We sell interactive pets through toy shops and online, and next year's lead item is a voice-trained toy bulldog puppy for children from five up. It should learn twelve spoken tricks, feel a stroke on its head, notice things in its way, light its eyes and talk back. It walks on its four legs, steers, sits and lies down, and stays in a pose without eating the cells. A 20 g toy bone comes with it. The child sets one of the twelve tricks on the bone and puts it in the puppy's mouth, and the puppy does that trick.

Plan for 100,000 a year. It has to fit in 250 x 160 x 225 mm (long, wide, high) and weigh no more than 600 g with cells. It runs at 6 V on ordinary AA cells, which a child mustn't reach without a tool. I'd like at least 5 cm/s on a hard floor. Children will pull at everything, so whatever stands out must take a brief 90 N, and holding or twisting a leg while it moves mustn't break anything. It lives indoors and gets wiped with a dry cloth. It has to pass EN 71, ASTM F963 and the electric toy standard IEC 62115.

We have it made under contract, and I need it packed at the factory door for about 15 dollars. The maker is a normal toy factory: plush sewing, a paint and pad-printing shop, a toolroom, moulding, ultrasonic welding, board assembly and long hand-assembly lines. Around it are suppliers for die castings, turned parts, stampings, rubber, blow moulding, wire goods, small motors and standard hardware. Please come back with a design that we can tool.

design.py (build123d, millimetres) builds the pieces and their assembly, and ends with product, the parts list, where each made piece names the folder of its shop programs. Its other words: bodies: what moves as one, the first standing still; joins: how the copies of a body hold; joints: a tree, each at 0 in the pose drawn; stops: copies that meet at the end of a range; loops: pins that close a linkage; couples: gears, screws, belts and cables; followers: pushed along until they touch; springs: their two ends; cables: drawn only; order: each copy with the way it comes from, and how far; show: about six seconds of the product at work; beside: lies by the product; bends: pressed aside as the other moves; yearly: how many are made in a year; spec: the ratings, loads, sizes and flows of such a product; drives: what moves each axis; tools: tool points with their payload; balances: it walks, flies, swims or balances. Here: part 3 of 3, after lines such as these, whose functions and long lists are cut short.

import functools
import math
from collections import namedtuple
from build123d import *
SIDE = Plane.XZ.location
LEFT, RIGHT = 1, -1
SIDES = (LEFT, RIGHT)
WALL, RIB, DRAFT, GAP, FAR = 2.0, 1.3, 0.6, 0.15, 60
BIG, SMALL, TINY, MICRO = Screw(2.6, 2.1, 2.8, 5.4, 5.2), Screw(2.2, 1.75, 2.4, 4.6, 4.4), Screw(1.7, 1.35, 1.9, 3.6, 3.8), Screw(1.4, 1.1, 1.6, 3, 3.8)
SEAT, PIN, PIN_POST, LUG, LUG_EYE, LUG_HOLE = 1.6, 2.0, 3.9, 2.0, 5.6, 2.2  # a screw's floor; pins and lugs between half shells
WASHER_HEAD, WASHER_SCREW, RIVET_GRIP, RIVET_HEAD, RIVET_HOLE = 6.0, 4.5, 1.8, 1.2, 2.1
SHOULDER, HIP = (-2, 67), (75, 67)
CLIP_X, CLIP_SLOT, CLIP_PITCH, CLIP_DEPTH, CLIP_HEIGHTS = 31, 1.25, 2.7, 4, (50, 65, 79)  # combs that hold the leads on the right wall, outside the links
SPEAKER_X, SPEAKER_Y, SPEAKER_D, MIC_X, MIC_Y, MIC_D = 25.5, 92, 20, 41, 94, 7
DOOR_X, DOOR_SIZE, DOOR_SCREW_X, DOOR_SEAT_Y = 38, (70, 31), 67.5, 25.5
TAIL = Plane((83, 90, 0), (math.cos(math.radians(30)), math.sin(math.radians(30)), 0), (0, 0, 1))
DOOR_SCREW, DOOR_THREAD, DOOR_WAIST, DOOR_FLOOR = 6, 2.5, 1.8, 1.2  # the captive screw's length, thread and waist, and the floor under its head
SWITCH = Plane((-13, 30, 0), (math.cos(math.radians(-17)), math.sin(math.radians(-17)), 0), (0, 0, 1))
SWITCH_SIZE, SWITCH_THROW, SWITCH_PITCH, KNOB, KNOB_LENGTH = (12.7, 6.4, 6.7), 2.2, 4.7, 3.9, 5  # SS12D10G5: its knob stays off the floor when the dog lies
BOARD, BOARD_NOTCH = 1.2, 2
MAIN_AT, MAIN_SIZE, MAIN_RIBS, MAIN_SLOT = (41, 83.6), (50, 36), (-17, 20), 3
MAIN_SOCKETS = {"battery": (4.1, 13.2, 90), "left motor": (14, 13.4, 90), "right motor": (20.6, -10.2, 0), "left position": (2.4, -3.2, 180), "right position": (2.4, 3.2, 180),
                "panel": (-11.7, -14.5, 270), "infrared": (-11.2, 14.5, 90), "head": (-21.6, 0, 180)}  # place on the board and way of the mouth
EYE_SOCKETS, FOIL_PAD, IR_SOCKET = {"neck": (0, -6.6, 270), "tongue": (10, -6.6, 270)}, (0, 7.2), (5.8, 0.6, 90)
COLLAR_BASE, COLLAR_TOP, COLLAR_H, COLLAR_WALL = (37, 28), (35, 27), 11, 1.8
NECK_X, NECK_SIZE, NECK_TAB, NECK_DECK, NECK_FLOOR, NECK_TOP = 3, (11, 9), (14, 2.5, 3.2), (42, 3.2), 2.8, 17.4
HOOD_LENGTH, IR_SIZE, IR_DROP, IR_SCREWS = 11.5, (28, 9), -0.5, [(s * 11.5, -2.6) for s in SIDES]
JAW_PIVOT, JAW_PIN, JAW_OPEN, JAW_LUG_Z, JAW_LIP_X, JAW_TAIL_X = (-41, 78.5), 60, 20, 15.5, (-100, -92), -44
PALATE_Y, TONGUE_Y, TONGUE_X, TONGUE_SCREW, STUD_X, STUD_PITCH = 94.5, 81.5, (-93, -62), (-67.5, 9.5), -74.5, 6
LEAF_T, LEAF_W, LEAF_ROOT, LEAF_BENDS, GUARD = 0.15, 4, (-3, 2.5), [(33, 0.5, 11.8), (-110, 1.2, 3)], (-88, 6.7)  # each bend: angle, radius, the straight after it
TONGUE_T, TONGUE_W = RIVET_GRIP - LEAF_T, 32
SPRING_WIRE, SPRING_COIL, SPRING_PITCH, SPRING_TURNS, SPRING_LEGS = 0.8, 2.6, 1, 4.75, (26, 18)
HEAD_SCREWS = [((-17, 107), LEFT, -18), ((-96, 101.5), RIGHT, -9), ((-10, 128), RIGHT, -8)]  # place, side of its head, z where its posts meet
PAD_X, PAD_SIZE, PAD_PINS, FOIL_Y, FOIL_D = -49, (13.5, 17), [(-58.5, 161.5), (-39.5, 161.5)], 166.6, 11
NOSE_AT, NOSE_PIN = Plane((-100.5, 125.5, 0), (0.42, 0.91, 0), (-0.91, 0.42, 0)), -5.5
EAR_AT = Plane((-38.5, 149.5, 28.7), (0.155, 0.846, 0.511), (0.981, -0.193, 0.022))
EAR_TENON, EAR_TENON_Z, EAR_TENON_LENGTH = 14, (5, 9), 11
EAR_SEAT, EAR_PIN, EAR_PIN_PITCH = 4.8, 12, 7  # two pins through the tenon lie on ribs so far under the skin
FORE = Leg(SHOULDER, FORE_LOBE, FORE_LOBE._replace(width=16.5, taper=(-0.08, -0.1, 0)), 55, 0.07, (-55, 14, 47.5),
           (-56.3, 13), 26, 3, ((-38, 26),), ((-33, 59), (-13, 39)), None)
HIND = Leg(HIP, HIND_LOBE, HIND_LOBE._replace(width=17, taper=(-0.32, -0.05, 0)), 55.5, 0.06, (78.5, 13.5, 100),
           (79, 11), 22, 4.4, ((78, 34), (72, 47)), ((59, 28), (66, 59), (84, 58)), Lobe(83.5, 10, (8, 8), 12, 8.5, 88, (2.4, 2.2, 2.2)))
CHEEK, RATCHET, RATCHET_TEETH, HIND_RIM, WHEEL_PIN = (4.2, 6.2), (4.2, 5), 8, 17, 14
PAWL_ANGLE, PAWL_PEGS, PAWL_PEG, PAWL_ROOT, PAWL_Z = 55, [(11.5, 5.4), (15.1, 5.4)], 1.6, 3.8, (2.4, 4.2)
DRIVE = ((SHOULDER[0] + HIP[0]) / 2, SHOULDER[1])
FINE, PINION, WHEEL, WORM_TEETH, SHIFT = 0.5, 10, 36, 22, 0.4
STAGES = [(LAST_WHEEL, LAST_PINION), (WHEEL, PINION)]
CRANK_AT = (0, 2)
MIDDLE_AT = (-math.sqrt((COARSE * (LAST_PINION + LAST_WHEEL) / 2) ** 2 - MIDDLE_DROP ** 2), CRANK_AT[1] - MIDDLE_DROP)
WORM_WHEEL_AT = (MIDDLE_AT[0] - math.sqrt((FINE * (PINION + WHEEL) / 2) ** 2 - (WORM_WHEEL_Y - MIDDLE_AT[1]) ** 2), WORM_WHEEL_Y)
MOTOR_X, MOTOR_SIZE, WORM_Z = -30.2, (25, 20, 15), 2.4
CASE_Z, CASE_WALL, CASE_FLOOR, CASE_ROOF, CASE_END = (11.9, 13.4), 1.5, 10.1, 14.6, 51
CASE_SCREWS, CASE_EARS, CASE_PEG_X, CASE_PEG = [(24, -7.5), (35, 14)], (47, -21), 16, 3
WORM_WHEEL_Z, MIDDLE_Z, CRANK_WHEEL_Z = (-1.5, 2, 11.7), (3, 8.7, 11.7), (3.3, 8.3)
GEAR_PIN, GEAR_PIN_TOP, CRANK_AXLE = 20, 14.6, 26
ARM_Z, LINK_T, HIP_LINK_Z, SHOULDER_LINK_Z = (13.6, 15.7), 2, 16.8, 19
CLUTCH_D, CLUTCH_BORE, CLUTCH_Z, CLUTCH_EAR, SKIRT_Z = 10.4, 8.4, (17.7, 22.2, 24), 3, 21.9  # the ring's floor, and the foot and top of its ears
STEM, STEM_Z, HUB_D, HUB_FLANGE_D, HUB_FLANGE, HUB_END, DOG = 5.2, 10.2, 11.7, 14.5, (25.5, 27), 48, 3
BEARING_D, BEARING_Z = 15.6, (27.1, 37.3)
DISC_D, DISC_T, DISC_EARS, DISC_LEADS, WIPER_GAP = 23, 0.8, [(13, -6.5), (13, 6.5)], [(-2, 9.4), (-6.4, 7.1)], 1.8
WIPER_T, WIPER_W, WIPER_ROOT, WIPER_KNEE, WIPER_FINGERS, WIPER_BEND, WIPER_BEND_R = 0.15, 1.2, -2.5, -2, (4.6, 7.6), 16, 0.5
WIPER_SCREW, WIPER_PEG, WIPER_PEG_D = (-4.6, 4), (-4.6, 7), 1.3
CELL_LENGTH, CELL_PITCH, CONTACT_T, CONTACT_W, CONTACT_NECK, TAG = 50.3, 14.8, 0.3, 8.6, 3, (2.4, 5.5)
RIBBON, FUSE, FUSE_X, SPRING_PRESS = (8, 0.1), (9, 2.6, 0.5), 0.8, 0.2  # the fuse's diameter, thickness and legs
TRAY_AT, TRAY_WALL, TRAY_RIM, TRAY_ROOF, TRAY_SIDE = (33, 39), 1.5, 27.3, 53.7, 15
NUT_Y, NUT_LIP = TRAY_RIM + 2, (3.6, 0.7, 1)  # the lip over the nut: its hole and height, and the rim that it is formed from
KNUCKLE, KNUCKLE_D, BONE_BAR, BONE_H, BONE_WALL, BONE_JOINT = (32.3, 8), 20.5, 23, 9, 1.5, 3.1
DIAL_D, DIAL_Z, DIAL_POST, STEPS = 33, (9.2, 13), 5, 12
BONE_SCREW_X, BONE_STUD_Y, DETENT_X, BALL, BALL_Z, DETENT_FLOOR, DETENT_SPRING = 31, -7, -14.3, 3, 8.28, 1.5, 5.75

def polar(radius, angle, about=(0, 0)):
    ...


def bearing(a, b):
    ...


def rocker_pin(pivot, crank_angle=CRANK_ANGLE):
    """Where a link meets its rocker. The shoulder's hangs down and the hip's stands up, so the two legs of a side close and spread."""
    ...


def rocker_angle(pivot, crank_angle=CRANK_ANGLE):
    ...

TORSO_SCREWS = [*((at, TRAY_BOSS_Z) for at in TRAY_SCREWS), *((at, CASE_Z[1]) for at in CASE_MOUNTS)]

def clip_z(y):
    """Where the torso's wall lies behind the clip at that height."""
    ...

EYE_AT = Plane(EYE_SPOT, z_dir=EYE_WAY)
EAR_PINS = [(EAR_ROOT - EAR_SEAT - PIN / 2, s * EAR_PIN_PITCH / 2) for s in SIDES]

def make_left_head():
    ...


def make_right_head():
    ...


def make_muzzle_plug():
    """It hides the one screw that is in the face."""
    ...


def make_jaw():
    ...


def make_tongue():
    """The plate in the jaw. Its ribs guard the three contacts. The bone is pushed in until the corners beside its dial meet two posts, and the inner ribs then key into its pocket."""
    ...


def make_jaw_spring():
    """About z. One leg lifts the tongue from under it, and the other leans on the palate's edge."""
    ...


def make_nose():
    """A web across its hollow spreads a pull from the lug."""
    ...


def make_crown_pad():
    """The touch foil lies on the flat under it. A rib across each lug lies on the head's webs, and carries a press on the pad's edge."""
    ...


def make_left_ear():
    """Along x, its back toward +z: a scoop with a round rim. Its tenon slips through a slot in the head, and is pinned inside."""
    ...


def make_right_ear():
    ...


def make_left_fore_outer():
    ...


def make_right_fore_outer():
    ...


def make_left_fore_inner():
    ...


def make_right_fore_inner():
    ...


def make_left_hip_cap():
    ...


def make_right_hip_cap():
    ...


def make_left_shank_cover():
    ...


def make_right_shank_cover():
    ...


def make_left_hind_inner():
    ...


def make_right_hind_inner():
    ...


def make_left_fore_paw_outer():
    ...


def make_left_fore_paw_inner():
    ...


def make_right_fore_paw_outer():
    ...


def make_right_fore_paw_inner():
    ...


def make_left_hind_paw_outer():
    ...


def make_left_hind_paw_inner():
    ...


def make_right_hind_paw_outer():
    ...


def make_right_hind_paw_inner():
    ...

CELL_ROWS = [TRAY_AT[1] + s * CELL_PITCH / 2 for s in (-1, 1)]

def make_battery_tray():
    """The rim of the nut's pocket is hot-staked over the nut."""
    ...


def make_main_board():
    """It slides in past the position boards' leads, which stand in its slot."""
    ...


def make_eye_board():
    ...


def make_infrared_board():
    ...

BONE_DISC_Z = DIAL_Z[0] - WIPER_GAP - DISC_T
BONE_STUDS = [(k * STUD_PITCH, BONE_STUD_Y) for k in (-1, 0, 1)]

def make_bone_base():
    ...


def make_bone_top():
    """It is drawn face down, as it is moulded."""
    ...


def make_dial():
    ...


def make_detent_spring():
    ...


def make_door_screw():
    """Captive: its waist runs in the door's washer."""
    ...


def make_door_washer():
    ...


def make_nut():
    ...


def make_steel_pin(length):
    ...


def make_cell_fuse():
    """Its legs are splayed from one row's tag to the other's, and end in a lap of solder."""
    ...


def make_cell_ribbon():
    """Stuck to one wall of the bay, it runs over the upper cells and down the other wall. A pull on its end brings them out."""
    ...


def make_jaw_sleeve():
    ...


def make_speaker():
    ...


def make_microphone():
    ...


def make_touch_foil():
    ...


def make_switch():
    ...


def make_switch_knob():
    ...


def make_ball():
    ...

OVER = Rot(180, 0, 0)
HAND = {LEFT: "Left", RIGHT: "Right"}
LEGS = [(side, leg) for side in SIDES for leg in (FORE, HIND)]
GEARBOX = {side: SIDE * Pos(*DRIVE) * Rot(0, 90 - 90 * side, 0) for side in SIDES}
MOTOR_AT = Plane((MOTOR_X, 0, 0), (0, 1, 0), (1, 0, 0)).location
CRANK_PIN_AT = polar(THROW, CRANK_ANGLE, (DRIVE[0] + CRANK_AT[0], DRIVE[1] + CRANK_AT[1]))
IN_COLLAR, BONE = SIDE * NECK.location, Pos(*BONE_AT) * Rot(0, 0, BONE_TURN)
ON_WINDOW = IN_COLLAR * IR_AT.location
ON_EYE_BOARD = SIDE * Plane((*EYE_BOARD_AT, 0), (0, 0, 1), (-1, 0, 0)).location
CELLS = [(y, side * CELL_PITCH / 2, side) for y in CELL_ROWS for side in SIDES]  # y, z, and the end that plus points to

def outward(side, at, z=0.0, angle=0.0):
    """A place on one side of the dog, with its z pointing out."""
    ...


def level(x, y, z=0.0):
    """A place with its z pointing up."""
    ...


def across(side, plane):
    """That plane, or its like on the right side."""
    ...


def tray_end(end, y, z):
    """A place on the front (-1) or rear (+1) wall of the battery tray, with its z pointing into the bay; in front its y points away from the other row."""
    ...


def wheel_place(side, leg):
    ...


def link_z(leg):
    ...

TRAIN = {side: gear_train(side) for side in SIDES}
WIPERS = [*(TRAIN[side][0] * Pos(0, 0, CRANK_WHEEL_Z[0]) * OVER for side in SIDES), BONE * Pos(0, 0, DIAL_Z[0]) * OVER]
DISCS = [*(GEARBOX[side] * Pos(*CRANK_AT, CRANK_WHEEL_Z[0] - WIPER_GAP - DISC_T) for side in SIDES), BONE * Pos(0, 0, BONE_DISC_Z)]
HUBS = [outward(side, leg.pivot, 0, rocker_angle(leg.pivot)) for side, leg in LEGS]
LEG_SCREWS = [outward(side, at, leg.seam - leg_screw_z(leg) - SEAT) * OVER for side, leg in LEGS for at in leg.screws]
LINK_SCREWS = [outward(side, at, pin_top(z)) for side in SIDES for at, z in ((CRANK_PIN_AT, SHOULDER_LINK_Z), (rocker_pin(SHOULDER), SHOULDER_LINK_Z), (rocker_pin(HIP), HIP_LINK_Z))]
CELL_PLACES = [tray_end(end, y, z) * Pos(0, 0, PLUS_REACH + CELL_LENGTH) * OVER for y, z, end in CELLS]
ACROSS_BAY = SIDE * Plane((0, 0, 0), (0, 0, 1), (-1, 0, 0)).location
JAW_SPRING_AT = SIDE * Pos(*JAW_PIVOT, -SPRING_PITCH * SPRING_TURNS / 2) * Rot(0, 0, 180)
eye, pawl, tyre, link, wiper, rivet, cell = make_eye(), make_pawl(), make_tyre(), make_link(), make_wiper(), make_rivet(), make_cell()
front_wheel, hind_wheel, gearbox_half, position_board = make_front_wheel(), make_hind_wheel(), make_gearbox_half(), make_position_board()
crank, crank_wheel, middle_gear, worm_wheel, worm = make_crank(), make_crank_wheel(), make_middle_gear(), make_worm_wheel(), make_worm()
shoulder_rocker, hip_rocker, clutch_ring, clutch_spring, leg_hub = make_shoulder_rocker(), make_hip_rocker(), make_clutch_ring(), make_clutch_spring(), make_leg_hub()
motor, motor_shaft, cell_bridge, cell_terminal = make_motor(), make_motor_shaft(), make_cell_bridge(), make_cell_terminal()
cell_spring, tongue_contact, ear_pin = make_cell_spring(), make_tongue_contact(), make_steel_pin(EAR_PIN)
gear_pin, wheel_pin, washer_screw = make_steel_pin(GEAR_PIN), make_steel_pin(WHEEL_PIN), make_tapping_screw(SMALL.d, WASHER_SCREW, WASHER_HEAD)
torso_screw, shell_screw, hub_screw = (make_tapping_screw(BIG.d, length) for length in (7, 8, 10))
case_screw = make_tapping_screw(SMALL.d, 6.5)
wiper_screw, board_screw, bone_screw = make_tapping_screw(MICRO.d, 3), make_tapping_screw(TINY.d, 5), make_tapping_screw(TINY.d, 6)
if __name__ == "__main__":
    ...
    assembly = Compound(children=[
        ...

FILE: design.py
        SIDE * make_left_head(),  # Left head-1
        SIDE * make_right_head(),  # Right head-1
        SIDE * make_muzzle_plug(),  # Muzzle plug-1
        SIDE * make_crown_pad(),  # Crown pad-1
        SIDE * NOSE_AT.location * make_nose(),  # Nose-1
        *[across(side, EYE_AT) * eye for side in SIDES],  # Eye
        across(LEFT, EAR_AT) * make_left_ear(),  # Left ear-1
        across(RIGHT, EAR_AT) * OVER * make_right_ear(),  # Right ear-1
        *[across(side, EAR_AT) * Pos(*at, (sum(EAR_TENON_Z) - EAR_PIN) / 2) * ear_pin for side in SIDES for at in EAR_PINS],  # Ear pin
        SIDE * make_jaw(),  # Jaw-1
        level(0, TONGUE_Y) * make_tongue(),  # Tongue-1
        JAW_SPRING_AT * make_jaw_spring(),  # Jaw spring-1
        outward(LEFT, JAW_PIVOT) * make_jaw_sleeve(),  # Jaw sleeve-1
        outward(LEFT, JAW_PIVOT, -JAW_PIN / 2) * make_steel_pin(JAW_PIN),  # Jaw pin-1
        *[level(STUD_X, TONGUE_Y + RIVET_GRIP, k * STUD_PITCH) * rivet for k in (-1, 0, 1)],  # Tongue rivet

        *[SIDE * Pos(STUD_X, TONGUE_Y + TONGUE_T, k * STUD_PITCH) * Rot(0, 180, 0) * tongue_contact for k in (-1, 0, 1)],  # Tongue contact
        *[level(TONGUE_SCREW[0], TONGUE_Y + TONGUE_T, side * TONGUE_SCREW[1]) * case_screw for side in SIDES],  # Tongue screw
        SIDE * Pos(0, 0, FORE.seam) * make_left_fore_outer(),  # Left fore outer-1
        SIDE * Pos(0, 0, FORE.seam) * make_left_fore_inner(),  # Left fore inner-1
        SIDE * Pos(0, 0, FORE.seam) * make_left_fore_paw_outer(),  # Left fore paw outer-1
        SIDE * Pos(0, 0, FORE.seam) * make_left_fore_paw_inner(),  # Left fore paw inner-1
        SIDE * Pos(0, 0, -FORE.seam) * make_right_fore_outer(),  # Right fore outer-1
        SIDE * Pos(0, 0, -FORE.seam) * make_right_fore_inner(),  # Right fore inner-1
        SIDE * Pos(0, 0, -FORE.seam) * make_right_fore_paw_outer(),  # Right fore paw outer-1
        SIDE * Pos(0, 0, -FORE.seam) * make_right_fore_paw_inner(),  # Right fore paw inner-1
        SIDE * Pos(0, 0, HIND.seam) * make_left_hip_cap(),  # Left hip cap-1
        SIDE * Pos(0, 0, HIND.seam) * make_left_shank_cover(),  # Left shank cover-1
        SIDE * Pos(0, 0, HIND.seam) * make_left_hind_inner(),  # Left hind inner-1
        SIDE * Pos(0, 0, HIND.seam) * make_left_hind_paw_outer(),  # Left hind paw outer-1
        SIDE * Pos(0, 0, HIND.seam) * make_left_hind_paw_inner(),  # Left hind paw inner-1
        SIDE * Pos(0, 0, -HIND.seam) * make_right_hip_cap(),  # Right hip cap-1
        SIDE * Pos(0, 0, -HIND.seam) * make_right_shank_cover(),  # Right shank cover-1
        SIDE * Pos(0, 0, -HIND.seam) * make_right_hind_inner(),  # Right hind inner-1
        SIDE * Pos(0, 0, -HIND.seam) * make_right_hind_paw_outer(),  # Right hind paw outer-1
        SIDE * Pos(0, 0, -HIND.seam) * make_right_hind_paw_inner(),  # Right hind paw inner-1
        *[wheel_place(side, FORE) * front_wheel for side in SIDES],  # Front wheel
        *[wheel_place(side, HIND) * hind_wheel for side in SIDES],  # Hind wheel
        *[wheel_place(side, HIND) * tyre for side in SIDES],  # Tyre
        *[wheel_place(side, leg) * Pos(0, 0, -WHEEL_PIN / 2) * wheel_pin for side, leg in LEGS],  # Wheel pin
        *[wheel_place(side, leg) * Pos(0, 0, PAWL_Z[0]) * pawl for side, leg in LEGS],  # Pawl
        *[GEARBOX[side] * gearbox_half for side in SIDES],  # Gearbox half
        *[GEARBOX[side] * MOTOR_AT * motor for side in SIDES],  # Motor
        *[GEARBOX[side] * MOTOR_AT * motor_shaft for side in SIDES],  # Motor shaft
        *[TRAIN[side][3] * worm for side in SIDES],  # Worm
        *[TRAIN[side][2] * worm_wheel for side in SIDES],  # Worm wheel
        *[TRAIN[side][1] * middle_gear for side in SIDES],  # Middle gear
        *[TRAIN[side][0] * crank_wheel for side in SIDES],  # Crank wheel
        *[TRAIN[side][0] * crank for side in SIDES],  # Crank
        *[GEARBOX[side] * Pos(*at, GEAR_PIN_TOP - GEAR_PIN) * gear_pin for side in SIDES for at in (MIDDLE_AT, WORM_WHEEL_AT)],  # Gear pin
        GEARBOX[LEFT] * Pos(*CRANK_AT, -CRANK_AXLE / 2) * make_steel_pin(CRANK_AXLE),  # Crank axle-1
        *[outward(side, CRANK_PIN_AT, link_z(leg), bearing(CRANK_PIN_AT, rocker_pin(leg.pivot))) * link for side, leg in LEGS],  # Link
        *[place * shoulder_rocker for place in HUBS[::2]],  # Shoulder rocker
        *[place * hip_rocker for place in HUBS[1::2]],  # Hip rocker
        *[place * clutch_ring for place in HUBS],  # Clutch ring
        *[place * Pos(0, 0, CLUTCH_Z[0]) * clutch_spring for place in HUBS],  # Clutch spring
        *[place * leg_hub for place in HUBS],  # Leg hub
        *[place * wiper for place in WIPERS],  # Wiper
        *[place * position_board for place in DISCS],  # Position board
        SIDE * make_battery_tray(),  # Battery tray-1
        *[tray_end(1, y, 0) * cell_bridge for y in CELL_ROWS],  # Cell bridge
        *[tray_end(-1, y, -CELL_PITCH / 2) * cell_terminal for y in CELL_ROWS],  # Cell terminal
        *[tray_end(-1, y, CELL_PITCH / 2) * cell_spring for y in CELL_ROWS],  # Cell spring
        Pos(FUSE_X, 0, TRAY_AT[1]) * ACROSS_BAY * make_cell_fuse(),  # Cell fuse-1
        Pos(TRAY_AT[0], 0, 0) * ACROSS_BAY * make_cell_ribbon(),  # Cell ribbon-1
        *[place * cell for place in CELL_PLACES],  # Cell
        level(DOOR_SCREW_X, NUT_Y) * make_nut(),  # Door nut-1
        level(DOOR_SCREW_X, DOOR_SEAT_Y) * OVER * make_door_screw(),  # Door screw-1
        level(DOOR_SCREW_X, DOOR_SEAT_Y + DOOR_FLOOR) * make_door_washer(),  # Door washer-1
        level(*MAIN_AT) * make_main_board(),  # Main board-1
        ON_EYE_BOARD * make_eye_board(),  # Eye board-1
        ON_WINDOW * Pos(0, 0, -BOARD) * make_infrared_board(),  # Infrared board-1
        level(SPEAKER_X, SPEAKER_Y) * make_speaker(),  # Speaker-1
        level(MIC_X, MIC_Y) * make_microphone(),  # Microphone-1
        level(PAD_X, FOIL_Y) * make_touch_foil(),  # Touch foil-1
        SIDE * SWITCH.location * make_switch(),  # Switch-1
        SIDE * SWITCH.location * Pos(-SWITCH_THROW / 2, 0) * make_switch_knob(),  # Switch knob-1
        BONE * make_bone_base(),  # Bone base-1
        BONE * Pos(0, 0, BONE_H) * OVER * make_bone_top(),  # Bone top-1
        BONE * make_dial(),  # Dial-1
        BONE * Pos(DETENT_X, 0, DETENT_FLOOR) * make_detent_spring(),  # Detent spring-1
        BONE * Pos(DETENT_X, 0, BALL_Z) * make_ball(),  # Detent ball-1
        *[BONE * Pos(*at, RIVET_HEAD + 0.1 + RIVET_GRIP) * rivet for at in BONE_STUDS],  # Bone stud
        *[BONE * Pos(end * BONE_SCREW_X, 0, BONE_JOINT - SEAT) * OVER * bone_screw for end in (-1, 1)],  # Bone screw
        BONE * Pos(0, 0, DIAL_Z[1] - 1.5) * washer_screw,  # Dial screw-1
        *[outward(side, at, z + SEAT) * torso_screw for side in SIDES for at, z in TORSO_SCREWS],  # Torso screw
        *[outward(side, at, z + SEAT) * shell_screw for at, side, z in HEAD_SCREWS],  # Head screw
        *[place * shell_screw for place in LEG_SCREWS],  # Leg screw
        *[place * Pos(0, 0, HUB_END + WALL + SEAT) * hub_screw for place in HUBS],  # Hub screw
        *[place * Pos(0, 0, STEM_Z) * OVER * washer_screw for place in HUBS],  # Clutch screw
        *[place * washer_screw for place in LINK_SCREWS],  # Link screw
        *[GEARBOX[side] * Pos(*at, SEAT) * case_screw for side in SIDES for at in CASE_SCREWS],  # Gearbox screw
        *[place * Pos(*WIPER_SCREW, WIPER_T) * wiper_screw for place in WIPERS],  # Wiper screw
        *[place * Pos(*at) * OVER * board_screw for place in DISCS[:2] for at in DISC_EARS],  # Position board screw
        *[ON_WINDOW * Pos(*at, -BOARD) * OVER * board_screw for at in IR_SCREWS],  # Infrared board screw
    ])


# ---------------------------------------------------------------- the product
def point(place, x=0.0, y=0.0, z=0.0):
    return [round(v, 3) for v in (place * Pos(x, y, z)).position]


def way(place, x=0.0, y=0.0, z=1.0):
    return [round(b - a, 4) for a, b in zip(place.position, (place * Pos(x, y, z)).position)]


def copies(name, *numbers):
    return [f"{name}-{n}" for n in numbers]


def made(material, finish, *names, **more):
    return {name: {"folder": name.lower().replace(" ", "_"), "material": material, "finish": finish, **more} for name in names}


def bought(name, *names, **more):
    return {piece: {"bought": name, **more} for piece in names}


def hinge(name, on, place, axis=(0, -1, 0), **more):
    return {"name": name, "type": "hinge", "on": on, "moves": name, "at": point(place), "axis": list(axis), **more}


def put(names, comes_from, travel=40, **more):
    return {"put": [names] if isinstance(names, str) else names, "from": list(comes_from), "travel": travel, **more}


def swing(leg):
    """The leg's travel in one turn of its crank, from where it stands."""
    angles = [rocker_angle(leg.pivot, turn) % 360 - rocker_angle(leg.pivot) % 360 for turn in range(360)]
    return [math.floor(min(angles)), math.ceil(max(angles))]


def pace(crank, front, hind):
    """Both cranks at that angle, with the turns that the front and the hind wheels have rolled so far."""
    return {f"{hand.lower()} {name}": angle for hand in HAND.values() for name, angle in (("crank", crank), ("front wheel", front), ("hind wheel", hind))}


UP, DOWN, FORWARD, BACK = (0, 0, 1), (0, 0, -1), (-1, 0, 0), (1, 0, 0)
OUT = {side: (0, -side, 0) for side in SIDES}
TOY_PULL = 90
WHITE, BLACK, RED = "#f4f4f2 plastic", "#26262a plastic", "#c4121f plastic"
LOWER_CONTACTS, UPPER_CONTACTS = ([f"Cell {kind}-{n}" for kind in ("bridge", "terminal", "spring")] for n in (1, 2))
bodies = {"frame": ["Left torso-1"], "jaw": ["Jaw-1", "Tongue-1", *copies("Tongue contact", 1, 2, 3), *copies("Tongue rivet", 1, 2, 3), *copies("Tongue screw", 1, 2)],
          "dial": ["Dial-1", "Wiper-3", "Wiper screw-3"], "detent": ["Detent ball-1"], "switch": ["Switch knob-1"]}
joints = [hinge("jaw", "frame", outward(LEFT, JAW_PIVOT), range=[0, JAW_OPEN]),
          hinge("dial", "frame", BONE * Pos(0, 0, DIAL_Z[0]), UP, holds_by=["Detent ball-1", "Dial-1"]),
          {"name": "detent", "type": "slide", "on": "frame", "moves": "detent", "at": point(BONE, DETENT_X, 0, BALL_Z), "axis": list(UP), "range": [-0.7, 0]},
          {"name": "switch", "type": "slide", "on": "frame", "moves": "switch", "at": point(SIDE * SWITCH.location), "axis": way(SIDE * SWITCH.location, 1, 0, 0),
           "range": [0, SWITCH_THROW], "holds_by": ["Switch knob-1", "Switch-1"]}]
joins = [["Eye-1", "Left head-1", "glue"], ["Eye-2", "Right head-1", "glue"], *([f"Ear pin-{n}", f"{HAND[LEFT if n < 3 else RIGHT]} ear-1", "press"] for n in range(1, 5)),
         ["Chest window-1", "Collar-1", "glue"], ["Sensor hood-1", "Chest window-1", "glue"], ["Speaker-1", "Back panel-1", "glue"], ["Microphone-1", "Back panel-1", "glue"],
         ["Touch foil-1", "Crown pad-1", "glue"], ["Battery tray-1", "Door nut-1", "stake"], ["Door washer-1", "Battery door-1", "press"], ["Muzzle plug-1", "Right head-1", "glue"],
         *([contact, "Battery tray-1", "press"] for contact in LOWER_CONTACTS + UPPER_CONTACTS), ["Cell ribbon-1", "Battery tray-1", "glue"],
         ["Cell fuse-1", "Cell terminal-1", "solder"], ["Cell fuse-1", "Cell spring-2", "solder"]]
couples, loops, drives, bends, gearbox_steps, linkage_steps, leg_steps = [], [], [], [], [], [], []

for n, side in enumerate(SIDES, 1):
    hand, out, inward = HAND[side].lower(), OUT[side], OUT[-side]
    train = [f"{hand} {name}" for name in ("crank", "middle gear", "worm wheel", "worm")]
    gears = [f"{name}-{n}" for name in ("Crank wheel", "Middle gear", "Worm wheel", "Worm")]
    bodies |= dict(zip(train, ([gears[0], f"Crank-{n}", f"Wiper-{n}", f"Wiper screw-{n}", f"Link screw-{3 * n - 2}"], [gears[1]], [gears[2]], [gears[3], f"Motor shaft-{n}"])))
    joints += [hinge(name, "frame", place * Pos(0, 0, z), axis) for name, place, z, axis in zip(train, TRAIN[side], (CASE_Z[0], MIDDLE_Z[1], WORM_WHEEL_Z[1], 0), (OUT[LEFT], OUT[LEFT], OUT[LEFT], BACK))]
    couples += [{"follows": train[k + 1], "drive": train[k], "ratio": -ratio, "between": [gears[k + 1], gears[k]]} for k, ratio in enumerate((*(wheel / pinion for wheel, pinion in STAGES), WORM_TEETH))]
    drives += [{"joint": train[0], "by": [f"Motor-{n}", f"Motor shaft-{n}"], "rated": 0.2, "peak": 0.45, "speed": 215}]  # 1.8 mN m, 10,000 rpm unloaded, 277:1, 40%; the peak at the stall current of 0.9 A
    joins += [[f"Worm-{n}", f"Motor shaft-{n}", "press"], [f"Crank-{n}", gears[0], "stake"], [f"Tyre-{n}", f"Hind wheel-{n}", "press"],
              *([axle, f"Gearbox half-{n}", "press"] for axle in copies("Gear pin", 2 * n - 1, 2 * n))]
    gearbox_steps += [{"group": f"{hand} crank wheel", "steps": [{"put": [gears[0]]}, put(f"Wiper-{n}", inward, 10), put(f"Wiper screw-{n}", inward, 10)]},
                      {"group": f"{hand} gears", "steps": [{"put": [f"Gearbox half-{n}"]}, put(copies("Gear pin", 2 * n - 1, 2 * n), inward, 20), put(f"Crank-{n}", out, 20),
                                                           put(gears[1], inward, 25), put(gears[2], inward, 25), put(f"@{hand} crank wheel", inward, 25), put(f"Position board-{n}", inward, 20),
                                                           put(copies("Position board screw", 2 * n - 1, 2 * n), inward, 20)]},
                      {"group": f"{hand} motor", "steps": [{"put": [f"Motor-{n}", f"Motor shaft-{n}"]}, put(gears[3], way(GEARBOX[side] * MOTOR_AT), 12)]}]

for n, (side, leg) in enumerate(LEGS, 1):
    hand, end, out, inward, pair = HAND[side], "fore" if leg == FORE else "hind", OUT[side], OUT[-side], (n + 1) // 2
    name, rod_name, wheel_name = (f"{hand.lower()} {word}" for word in (("shoulder", "shoulder link", "front wheel") if leg == FORE else ("hip", "hip link", "hind wheel")))
    covers = [f"{hand} fore outer-1"] if leg == FORE else [f"{hand} shank cover-1", f"{hand} hip cap-1"]
    inner, paws = f"{hand} {end} inner-1", [f"{hand} {end} paw {half}-1" for half in (("outer", "inner") if side == LEFT else ("inner", "outer"))]
    wheel = [f"Front wheel-{pair}"] if leg == FORE else [f"Hind wheel-{pair}", f"Tyre-{pair}"]
    lever, screws = f"{'Shoulder' if leg == FORE else 'Hip'} rocker-{pair}", copies("Leg screw", *([3 * pair - 2] if leg == FORE else [3 * pair - 1, 3 * pair]))
    hub = [f"Leg hub-{n}", f"Clutch spring-{n}", f"Clutch ring-{n}", lever, f"Clutch screw-{n}"]
    # Rocker and leg are one body only up to 0.27 N m; beyond that the greased clutch between them slips
    bodies |= {name: [*covers, inner, *paws, *screws, *hub, f"Pawl-{n}", f"Wheel pin-{n}", f"Hub screw-{n}", f"Link screw-{3 * pair - (leg == FORE)}"], rod_name: [f"Link-{n}"], wheel_name: wheel}
    joints += [hinge(name, "frame", outward(side, leg.pivot, sum(BEARING_Z) / 2), range=swing(leg)),
               hinge(rod_name, f"{hand.lower()} crank", outward(side, CRANK_PIN_AT, link_z(leg) + LINK_T / 2)), hinge(wheel_name, name, wheel_place(side, leg))]
    loops += [{"between": [rod_name, name], "at": point(outward(side, rocker_pin(leg.pivot), link_z(leg) + LINK_T / 2)), "axis": list(OUT[LEFT])}]
    joins += [[f"Pawl-{n}", paws[0], "press"]]
    bends += [[f"Pawl-{n}", wheel[0]]]  # the pawl is bent aside one way and locks the wheel the other way
    linkage_steps += [{"group": f"{name} hub", "steps": [{"put": hub[:1]}, *(put(copy, inward, 25) for copy in hub[1:])]}, put(f"@{name} hub", out, 20)]
    if leg == HIND:
        leg_steps += [{"group": wheel_name, "steps": [{"put": wheel[:1]}, put(wheel[1], OUT[RIGHT], 20)]}]
    leg_steps += [{"group": f"{name} paw", "steps": [{"put": paws[:1]}, put(f"Pawl-{n}", OUT[RIGHT], 15), put(f"Wheel pin-{n}", OUT[RIGHT], 20), put(wheel[0] if leg == FORE else f"@{wheel_name}", OUT[RIGHT], 20), put(paws[1], OUT[RIGHT], 25)]},
                  {"group": f"{name} leg", "steps": [{"put": [inner]}, put(f"@{name} paw", out), *(put(cover, out) for cover in covers), put(screws, inward, 25)]},
                  put(f"@{name} leg", out), put(f"Hub screw-{n}", out)]

THROAT = way(IN_COLLAR, -1, 0, 0)
order = [
    {"group": "gearbox", "steps": [  # the halves are closed on edge, with the greased gears on their pressed pins
        *gearbox_steps, {"put": ["@right gears"]}, put("Crank axle-1", OUT[LEFT], 30), put(["@right motor"], OUT[LEFT], 30), put(["@left motor"], OUT[LEFT], 30), put("@left gears", OUT[LEFT], 30),
        put(copies("Gearbox screw", 1, 2), OUT[LEFT], 25), put(copies("Gearbox screw", 3, 4), OUT[RIGHT], 25), *linkage_steps,
        *(put(names, OUT[side], 15) for side, k, s in ((LEFT, 0, 0), (RIGHT, 2, 3)) for names in (f"Link-{k + 2}", f"Link-{k + 1}", copies("Link screw", s + 1, s + 2, s + 3)))]},
    {"group": "chassis", "steps": [
        {"put": ["Battery tray-1"]}, put(LOWER_CONTACTS, DOWN, 15), put(UPPER_CONTACTS, UP, 20), put("Cell fuse-1", FORWARD, 10), put("Cell ribbon-1", DOWN, 35),
        put("Door nut-1", UP, 40), put("@gearbox", UP, 30)]},
    {"group": "panel", "steps": [{"put": ["Back panel-1"]}, put(["Speaker-1", "Microphone-1"], DOWN, 20)]},
    {"group": "window", "steps": [{"put": ["Chest window-1"]}, put("Sensor hood-1", BACK, 20), put("Infrared board-1", BACK, 20), put(copies("Infrared board screw", 1, 2), BACK, 20)]},
    {"group": "collar", "steps": [{"put": ["Collar-1"]}, put("@window", THROAT, 20)]},
    # The battery, left motor and infrared leads are pressed into the right half's combs before the chassis goes in, and are connected after it
    {"put": ["Right torso-1"]}, put("@chassis", OUT[LEFT], 90), put(copies("Torso screw", 6, 7, 8, 9, 10), OUT[RIGHT]),
    put(["Switch-1", "Switch knob-1"], OUT[LEFT], 50), put("Main board-1", OUT[LEFT], 60), put("Tail-1", OUT[LEFT], 50), {"put": ["@panel"], "path": [[0, -2.5, 0], [0, 0, 30]]},
    {"put": ["@collar"], "path": [[0, -5.3, 0], way(IN_COLLAR, 0, 0, 30)]},
    put("Left torso-1", OUT[LEFT], 60), put(copies("Torso screw", 1, 2, 3, 4, 5), OUT[LEFT]),
    {"group": "jaw spring", "steps": [{"put": ["Jaw spring-1"]}, put("Jaw sleeve-1", OUT[LEFT], 10)]},
    {"group": "jaw", "steps": [{"put": ["Tongue-1"]}, put(copies("Tongue contact", 1, 2, 3), UP, 10), put(copies("Tongue rivet", 1, 2, 3), UP, 10), put("Jaw-1", DOWN, 30), put(copies("Tongue screw", 1, 2), UP, 20),
                               put("@jaw spring", BACK, 30), put("Jaw pin-1", OUT[LEFT], 70)]},
    {"group": "pad", "steps": [{"put": ["Crown pad-1"]}, put("Touch foil-1", DOWN, 15)]},
    *({"group": f"{HAND[side].lower()} head", "steps": [{"put": [f"{HAND[side]} head-1"]}, put(f"Eye-{n}", way(across(side, EYE_AT), 0, 0, -1), 20),
                                                      put(f"{HAND[side]} ear-1", way(across(side, EAR_AT), 1, 0, 0), 25),
                                                      put(copies("Ear pin", 2 * n - 1, 2 * n), way(across(side, EAR_AT), 0, 0, -1), EAR_PIN)]} for n, side in enumerate(SIDES, 1)),
    put("@right head", OUT[RIGHT], 70), put("Eye board-1", OUT[LEFT], 70), put("@pad", OUT[LEFT], 40), put("Nose-1", OUT[LEFT], 30),
    put("@jaw", OUT[LEFT], 80), put("@left head", OUT[LEFT], 70),
    put("Head screw-1", OUT[LEFT], 70), put(copies("Head screw", 2, 3), OUT[RIGHT], 70), put("Muzzle plug-1", OUT[RIGHT], 15), *leg_steps,
    # An upper cell goes in aslant, flat end first, over the lower spring; its pip then swings up the groove
    *({"put": [f"Cell-{n}"], "turn": {"at": point(CELL_PLACES[n - 1], z=1.5), "axis": list(OUT[-end]), "angle": 30}, "path": [[end * 2.5, 0, -4], [end * 18, 0, -15], [0, 0, -30]]} for n, end in ((3, 1), (4, -1))),
    put(copies("Cell", 1, 2), DOWN, 30),
    {"group": "door", "steps": [{"put": ["Battery door-1"]}, put("Door washer-1", UP, 10)]},
    {"put": ["@door"], "turn": {"at": point(SIDE, DOOR_X - DOOR_SIZE[0] / 2, 21.6), "axis": list(OUT[RIGHT]), "angle": 20}, "path": [[2.2, 0, -0.6], [0, 0, -20]]}, put("Door screw-1", DOWN, 15),
    {"group": "dial", "steps": [{"put": ["Dial-1"]}, put("Wiper-3", DOWN, 10), put("Wiper screw-3", DOWN, 10)]},
    {"group": "bone", "steps": [{"put": ["Bone base-1"]}, put(copies("Bone stud", 1, 2, 3), UP, 15), put("Position board-3", UP, 15), put("Bone top-1", UP, 15), put(copies("Bone screw", 1, 2), DOWN, 10),
                                put("Detent spring-1", UP, 15), put("Detent ball-1", UP, 10), put("@dial", UP, 15), put("Dial screw-1", UP, 15)]},
    put("@bone", FORWARD, 160)]


def lead(d, colour, *route):
    """A wire through points of the side view; a point that begins with a body's name moves with that body."""
    stops = [(p[0], p[1:]) if isinstance(p[0], str) else ("frame", p) for p in map(tuple, route)]
    places = [Vector(point(SIDE, *p)) for _, p in stops]
    runs = [(b - a).normalized() for a, b in zip(places, places[1:])]
    ways = [(a + b).normalized() for a, b in zip(runs[:1] + runs, runs + runs[-1:])]
    return {"d": d, "finish": f"{colour} plastic", "through": [[body, list(at), [round(v, 3) for v in along]] for (body, _), at, along in zip(stops, places, ways)]}


def seen(place, x=0.0, y=0.0, z=0.0):
    """A point of that place, in the side view."""
    return tuple((SIDE.inverse() * place * Pos(x, y, z)).position)


def plug(board, socket, pin=0.0, height=1.5, depth=3.2):
    """Two points that lead a wire into the mouth of a socket."""
    x, y, mouth = socket
    return [seen(board * Pos(x, y) * Rot(0, 0, mouth), out, pin, height) for out in (depth + 1.5, depth)]


def main_plug(name, pin=0.0, depth=3.2):
    return plug(level(*MAIN_AT) * Pos(0, 0, BOARD), MAIN_SOCKETS[name], pin, depth=depth)


def shifted(route, x=0.0, y=0.0, z=0.0):
    return [(a + x, b + y, c + z) for a, b, c in route]


def flank(slot, depth, x=0.0):
    """The way along the right wall and up one slot of its combs, so far off the wall."""
    x += CLIP_X + CLIP_PITCH * slot
    return [(4, 41.5 - slot * 1.3, depth - 27), (x - 7, 42.5 - slot * 1.3, depth - 31), *((x, y + run, depth - clip_z(y + run)) for y in CLIP_HEIGHTS for run in (-2, 2))]


TERMINALS = [seen(tray_end(-1, y, z), 0, CONTACT_W / 2 + CONTACT_T / 2, -TAG[1]) for y, z, _ in CELLS]
SWITCH_TAGS = [seen(SIDE * SWITCH.location, x, SWITCH_SIZE[1] + 3) for x in (SWITCH_PITCH, 0)]
MOTOR_TAGS = {side: [seen(GEARBOX[side] * MOTOR_AT, end * 7, 0, -MOTOR_SIZE[0] - 1.6) for end in (1, -1)] for side in SIDES}
STUDS = [(STUD_X, TONGUE_Y - RIVET_HEAD, k * STUD_PITCH) for k in (-1, 0, 1)]
NECK_WAY = [(12.4, 87.8, 1.6), (10, 90.2, 3.2), (5, 90.6, 3.4), (-3, 86.5, 3), (-12, 82.5, 1),
            *(seen(IN_COLLAR, NECK_X + 1, 0, z) for z in (COLLAR_H - 1, NECK_TOP + 3)), (-36, 102, 0), (-54, 115, 0)]
EYE_FACE = ON_EYE_BOARD * Pos(0, 0, BOARD)
# Supply: four LR6 cells give 6 V. A resettable fuse (1.35 A hold) links their two rows, ahead of every lead; then come the 3 A slide switch (the only stop)
#         and J1 (6.5 A). 2.1 A at most. A reversed cell makes no contact.
#   6 V:   two interlocked MOSFET bridges (4 A) drive and brake the motors, and brake before each reversal. Left legs' motor on J2, right legs' on J3 (3 A plugs):
#          0.3 A each when walking, 0.4 A at the rated torque, 0.9 A stalled (5 ohm, and 1.5 in cells, fuses and leads).
#          Each has a resettable fuse (0.4 A hold, 0.8 A trip) that cuts a stall. No holding brakes: the worms hold a pose.
#   3.3 V: regulator on the main board behind a diode and its own reservoir, 250 mA. Position boards on J4 and J8; speaker and microphone on J5;
#          infrared board on J6; eye board on J7, with the lamps, the touch chip and its foil, and the tongue's contacts that read the bone.
cables = [
    lead(1.2, "red", TERMINALS[3], (-4.5, 48, -5.5), (-4.6, 42, -2), SWITCH_TAGS[0]),
    lead(1.2, "red", SWITCH_TAGS[1], (-9, 40.6, -4), (-4, 40.2, -12), *flank(0, 1.1), (35, 84, -23.6), (41, 86, -23), *main_plug("battery", -1, 4.2)),
    lead(1.2, "black", TERMINALS[0], (-2.3, 31, 5), (-1.8, 36, -4), (-1, 38.5, -15), *flank(0, 2.4), (35, 83.3, -22.3), (40, 85.6, -21.6), *main_plug("battery", 1, 4.2)),
    *(lead(1.2, colour, MOTOR_TAGS[LEFT][k], *start, (-19, 45 - 1.3 * k, -8), (-13, 39.6 - 0.6 * k, -14 - 1.3 * k), *flank(1, 1.1 + 1.3 * k),
           (38, 82.6, 1.3 * k - 25.6), (48, 84, 1.3 * k - 24.4), *main_plug("left motor", 1.5 * k - 0.75, 4.2))
      for k, (colour, start) in enumerate((("red", [(-22.5, 71.5, -2), (-23, 62, -4), (-22.5, 53, -5)]), ("blue", [(-21.6, 57, -2), (-21, 52, -4)])))),
    *(lead(1, colour, MOTOR_TAGS[RIGHT][k], *start, (84, 79.4, 7.5 + 1.2 * k), (78.5, 79.4, 9.6 + 1.2 * k), (76.3, 82.5, 10 + 1.2 * k), (73, 86, 9.8 + 1.2 * k), *main_plug("right motor", 0.75 - 1.5 * k, 4.2))
      for k, (colour, start) in enumerate((("red", [(92.8, 75.8, 3), (90, 79.3, 5.2)]), ("blue", [(94, 61.5, 4.5), (94.2, 66, 6.2), (93.6, 74, 7), (90, 79.3, 7)])))),
    *(lead(0.6, colour, seen(place, *at, -0.3), (DRIVE[0] - side * (1.4 + k), 80.6, side * 0.4), (DRIVE[0] - side * 0.4 * (1 + k), 84, side * 0.4),
           *main_plug(f"{HAND[side].lower()} position", k - (0.5 if side == LEFT else 1)))
      for side, place in zip(SIDES, DISCS) for k, (at, colour) in enumerate(zip(DISC_LEADS, ("white", "black")))),
    *(lead(0.8, colour, (SPEAKER_X - 2 + k, SPEAKER_Y - 2.3, 7.5), (22.6 + k, 88, 11.5), (22 + k, 87.6, 16.5), (25.5 + k, 87.4, 20.6 - k), *main_plug("panel", k - 1.5))
      for k, colour in enumerate(("green", "white"))),
    *(lead(0.8, colour, (MIC_X + k, MIC_Y - 3.7, 2), (42.6 + k, 88.3, 5.5), (43 + k, 86.6, 11), (41 + k, 85.8, 17.5), (35.5, 85.6, 21.5 - k), *main_plug("panel", 0.5 + k))
      for k, colour in enumerate(("black", "orange"))),
    *(lead(0.6, colour, *plug(ON_WINDOW, IR_SOCKET, k - 1.5, -BOARD - 1.5)[::-1], *shifted([(-27, 51.5, -8), (-21, 43.5, -14), (-11, 39, -19.5)], z=0.65 * k),
           *flank(-1, 0.9 + 0.65 * k), (29 + 0.4 * k, 84.5, -23.2 + 0.5 * k), *main_plug("infrared", 1.5 - k)) for k, colour in enumerate(("red", "black", "white", "blue"))),
    *(lead(0.6, colour, *main_plug("head", k - 2.5)[::-1], *shifted(NECK_WAY, z=0.62 * (k - 2.5)), *plug(EYE_FACE, EYE_SOCKETS["neck"], k - 2.5))
      for k, colour in enumerate(("red", "black", "orange", "green", "yellow", "white"))),
    lead(0.8, "yellow", (PAD_X, FOIL_Y - 0.4, 2), (-49.5, 160, 3), (-52, 150, 2), seen(ON_EYE_BOARD, *FOIL_PAD, -3), seen(ON_EYE_BOARD, *FOIL_PAD)),
    *(lead(0.8, colour, *plug(EYE_FACE, EYE_SOCKETS["tongue"], k - 0.5)[::-1], (-56, 113, 9.5 + k), (-42, 101, 9.5 + k), (-37, 92, 9.5 + k), ("jaw", -42, 83.5, 9.5 + k), ("jaw", -54, 79, 7 + k),
           ("jaw", -63, 78.6, 1.5 + k), ("jaw", -70.5, 78.8, 1.5 + k), ("jaw", *STUDS[1 + k])) for k, colour in enumerate(("white", "black"))),
    lead(0.8, "black", *(("jaw", *at) for at in (STUDS[2], (STUD_X - 3, 79.6, 3), (STUD_X - 3, 79.6, -3), STUDS[0]))),
    *(lead(0.6, colour, *(seen(BONE, *at) for at in route)) for colour, route in (
        ("white", [(*DISC_LEADS[0], BONE_DISC_Z - 0.3), (2, 7.5, 4.8), (5.6, 1, 4.6), (3.5, -4.5, 4.7), (*BONE_STUDS[1], 4.5)]),
        ("black", [(*DISC_LEADS[1], BONE_DISC_Z - 0.3), (-7, 3, 4.8), (-6.6, -3, 4.6), (*BONE_STUDS[0], 4.5)]),
        ("black", [(*BONE_STUDS[0], 4.5), (-3, -10, 4.6), (3, -10, 4.6), (*BONE_STUDS[2], 4.5)])))]

product = {
    "name": "Robot puppy",
    "yearly": 100000,
    "pieces": {
        **made("ABS", WHITE, "Left torso", "Right torso", "Back panel", "Battery door", "Battery tray", "Left head", "Right head", "Muzzle plug", "Crown pad", "Jaw", "Tongue", "Gearbox half", "Bone base", "Bone top", "Dial",
               *(f"{hand} {name}" for hand in HAND.values() for name in ("fore outer", "fore inner", "hip cap", "shank cover", "hind inner"))),
        **made("ABS", BLACK, "Nose", *(f"{hand} {end} paw {half}" for hand in HAND.values() for end in ("fore", "hind") for half in ("outer", "inner"))),
        **made("ABS", RED, "Collar"), **made("ABS", "#55565a plastic", "Sensor hood"),
        **made("PC", "#7a0c16 plastic", "Chest window"), **made("PC", "#dfe3f4 plastic", "Eye"),
        **made("TPE", BLACK, "Left ear", "Right ear", "Tail", "Tyre"),
        **made("acetal (POM)", BLACK, "Front wheel", "Hind wheel"), **made("PA6", WHITE, "Pawl", flexible=True),
        **made("acetal (POM)", WHITE, "Worm wheel", "Crank wheel", "Link", "Clutch ring"),
        **made("PA6", "#e9e2cc plastic", "Middle gear", "Crank", "Shoulder rocker", "Hip rocker", "Leg hub"),
        **made("spring steel", "steel", "Clutch spring", "Detent spring", "Jaw spring"),
        **made("phosphor bronze", "phosphor bronze", "Wiper", "Tongue contact", flexible=True),
        **made("FR4", "green", "Main board", "Eye board", "Infrared board", "Position board"),
        **bought("130 size brushed motor 6 V 10000 rpm", "Motor", material="steel", finish="zinc steel", grams=17),
        **bought("130 size brushed motor 6 V 10000 rpm", "Motor shaft", material="steel", finish="steel"),
        **bought("worm module 0.5, 6 x 8, bore 2", "Worm", material="brass", finish="brass"),
        **bought("AA battery plus contact with solder tag, nickel-plated", "Cell terminal", material="steel", finish="nickel"),
        **bought("AA battery spring contact with solder tag, nickel-plated, 9 mm free", "Cell spring", material="spring steel", finish="nickel", flexible=True),
        **bought("AA battery twin contact, plus and spring, nickel-plated, 9 mm free", "Cell bridge", material="spring steel", finish="nickel", flexible=True),
        **bought("radial resettable PTC fuse 16 V, 1.35 A hold", "Cell fuse", material="copper", finish="yellow paint", grams=0.5),
        **bought("polyester ribbon 8 mm", "Cell ribbon", material="fabric", finish=RED),
        **bought("nylon spacer 2.1 x 3.9 x 5.6", "Jaw sleeve", material="PA6", finish=WHITE),

        **bought("slide switch SS12D10G5 3 A", "Switch", "Switch knob", material="PA6", finish=BLACK),
        **bought("speaker 20 mm 32 ohm 0.5 W", "Speaker", material="steel", finish="zinc steel", grams=3),
        **bought("electret microphone 6 mm in a rubber boot", "Microphone", material="rubber", finish="black rubber"),
        **bought("self-adhesive copper foil disc 11", "Touch foil", material="copper", finish="copper"),
        **bought("CELL AA", "Cell"), **bought(f"BALL {BALL}", "Detent ball"), **bought("RIVET 2x1.8", "Tongue rivet", "Bone stud", material="brass", finish="nickel"),
        **bought(f"ISO2338 2x{JAW_PIN}", "Jaw pin"), **bought(f"ISO2338 2x{WHEEL_PIN}", "Wheel pin"), **bought(f"ISO2338 2x{GEAR_PIN}", "Gear pin"), **bought(f"ISO2338 2x{CRANK_AXLE}", "Crank axle"),
        **bought(f"captive pan head screw M2.5x{DOOR_SCREW}", "Door screw", material="steel", finish="zinc steel",
                 threads=[{"male": True, "d": 2.5, "pitch": 0.45, "from": [0, 0, DOOR_THREAD - DOOR_SCREW], "to": [0, 0, -DOOR_SCREW]}]),
        **bought("nylon retaining washer for M2.5, 2 x 5 x 0.5", "Door washer", material="PA6", finish=WHITE, flexible=True),
        **bought("ISO4032 M2.5", "Door nut"), **bought(f"ISO2338 2x{EAR_PIN}", "Ear pin"),
        **bought("TAPPING 2.6x7", "Torso screw"), **bought("TAPPING 2.6x8", "Head screw", "Leg screw"), **bought("TAPPING 2.6x10", "Hub screw"),
        **bought("TAPPING 2.2x6.5", "Gearbox screw", "Tongue screw"), **bought("TAPPING 1.7x6", "Bone screw"),
        **bought("TAPPING 1.4x3", "Wiper screw"), **bought("TAPPING 1.7x5", "Position board screw", "Infrared board screw"),
        **bought("washer-head tapping screw 2.2 x 4.5", "Link screw", "Clutch screw", "Dial screw", material="steel", finish="zinc steel",
                 threads=[{"male": True, "d": SMALL.d, "pitch": -1, "from": [0, 0, 0], "to": [0, 0, -WASHER_SCREW]}])},
    "bodies": bodies, "joins": joins, "joints": joints, "loops": loops, "couples": couples, "drives": drives, "bends": bends,
    "stops": [{"joint": "jaw", "at": 0, "between": ["Jaw-1", "Left head-1"]}, {"joint": "jaw", "at": JAW_OPEN, "between": ["Jaw-1", "Collar-1"]}],
    "followers": [{"joint": "detent", "between": ["Detent ball-1", "Dial-1"], "toward": 1}],
    "springs": [{"copy": "Jaw spring-1", "from": ["frame", point(SIDE, JAW_PIVOT[0] - SPRING_COIL, JAW_PIVOT[1] + SPRING_LEGS[1], -SPRING_PITCH * SPRING_TURNS / 2)],
                 "to": ["jaw", point(SIDE, JAW_PIVOT[0] - SPRING_LEGS[0], JAW_PIVOT[1] + SPRING_COIL, SPRING_PITCH * SPRING_TURNS / 2)]},
                {"copy": "Detent spring-1", "from": ["frame", point(BONE, DETENT_X, 0, DETENT_FLOOR)], "to": ["detent", point(BONE, DETENT_X, 0, DETENT_FLOOR + DETENT_SPRING)]}],
    "cables": cables, "order": order,
    "balances": True,  # it walks; it also stands on its four wheels with the power off
    "beside": ["Bone base-1"],
    "tools": [{"on": "Tongue-1", "at": point(SIDE, GUARD[0], TONGUE_Y + GUARD[1]), "payload_kg": 0.02}],
    "show": [{"move": {"switch": SWITCH_THROW, "dial": 90}, "light": True, "seconds": 0.5},
             *({"move": pace(*step), "seconds": 0.45, "steady": True} for step in ((12, 0, 85), (-30, 210, 85), (12, 210, 330), (-30, 420, 330), (12, 420, 575))),
             {"move": pace(95, 420, 650), "seconds": 0.7}, {"move": {"jaw": JAW_OPEN}, "seconds": 0.5}, {"move": {"jaw": 0}, "seconds": 0.4},
             {"move": pace(275, 900, 650), "seconds": 1.3}, {"move": pace(360, 900, 880), "seconds": 0.8}],
    "spec": {"size": [223, 141, 202], "grams": 450,
             "volts": 6,
             "work": [{"drive": "left crank", "by": "motor", "out": "left shoulder", "travel": 85, "newtons": 120, "rated": 200}],
             "loads": [{"on": copy, "newtons": TOY_PULL, "way": along} for copy, along in (  # a child's brief pull on what stands out
                 ("Tail-1", way(SIDE * TAIL.location, 1, 0, 0)), ("Nose-1", way(SIDE * NOSE_AT.location)), ("Left ear-1", way(across(LEFT, EAR_AT), 1, 0, 0)),
                 ("Left head-1", way(IN_COLLAR)), ("Front wheel-1", way(SIDE, *polar(1, bearing(SHOULDER, FORE.wheel)), 0)))]},
}
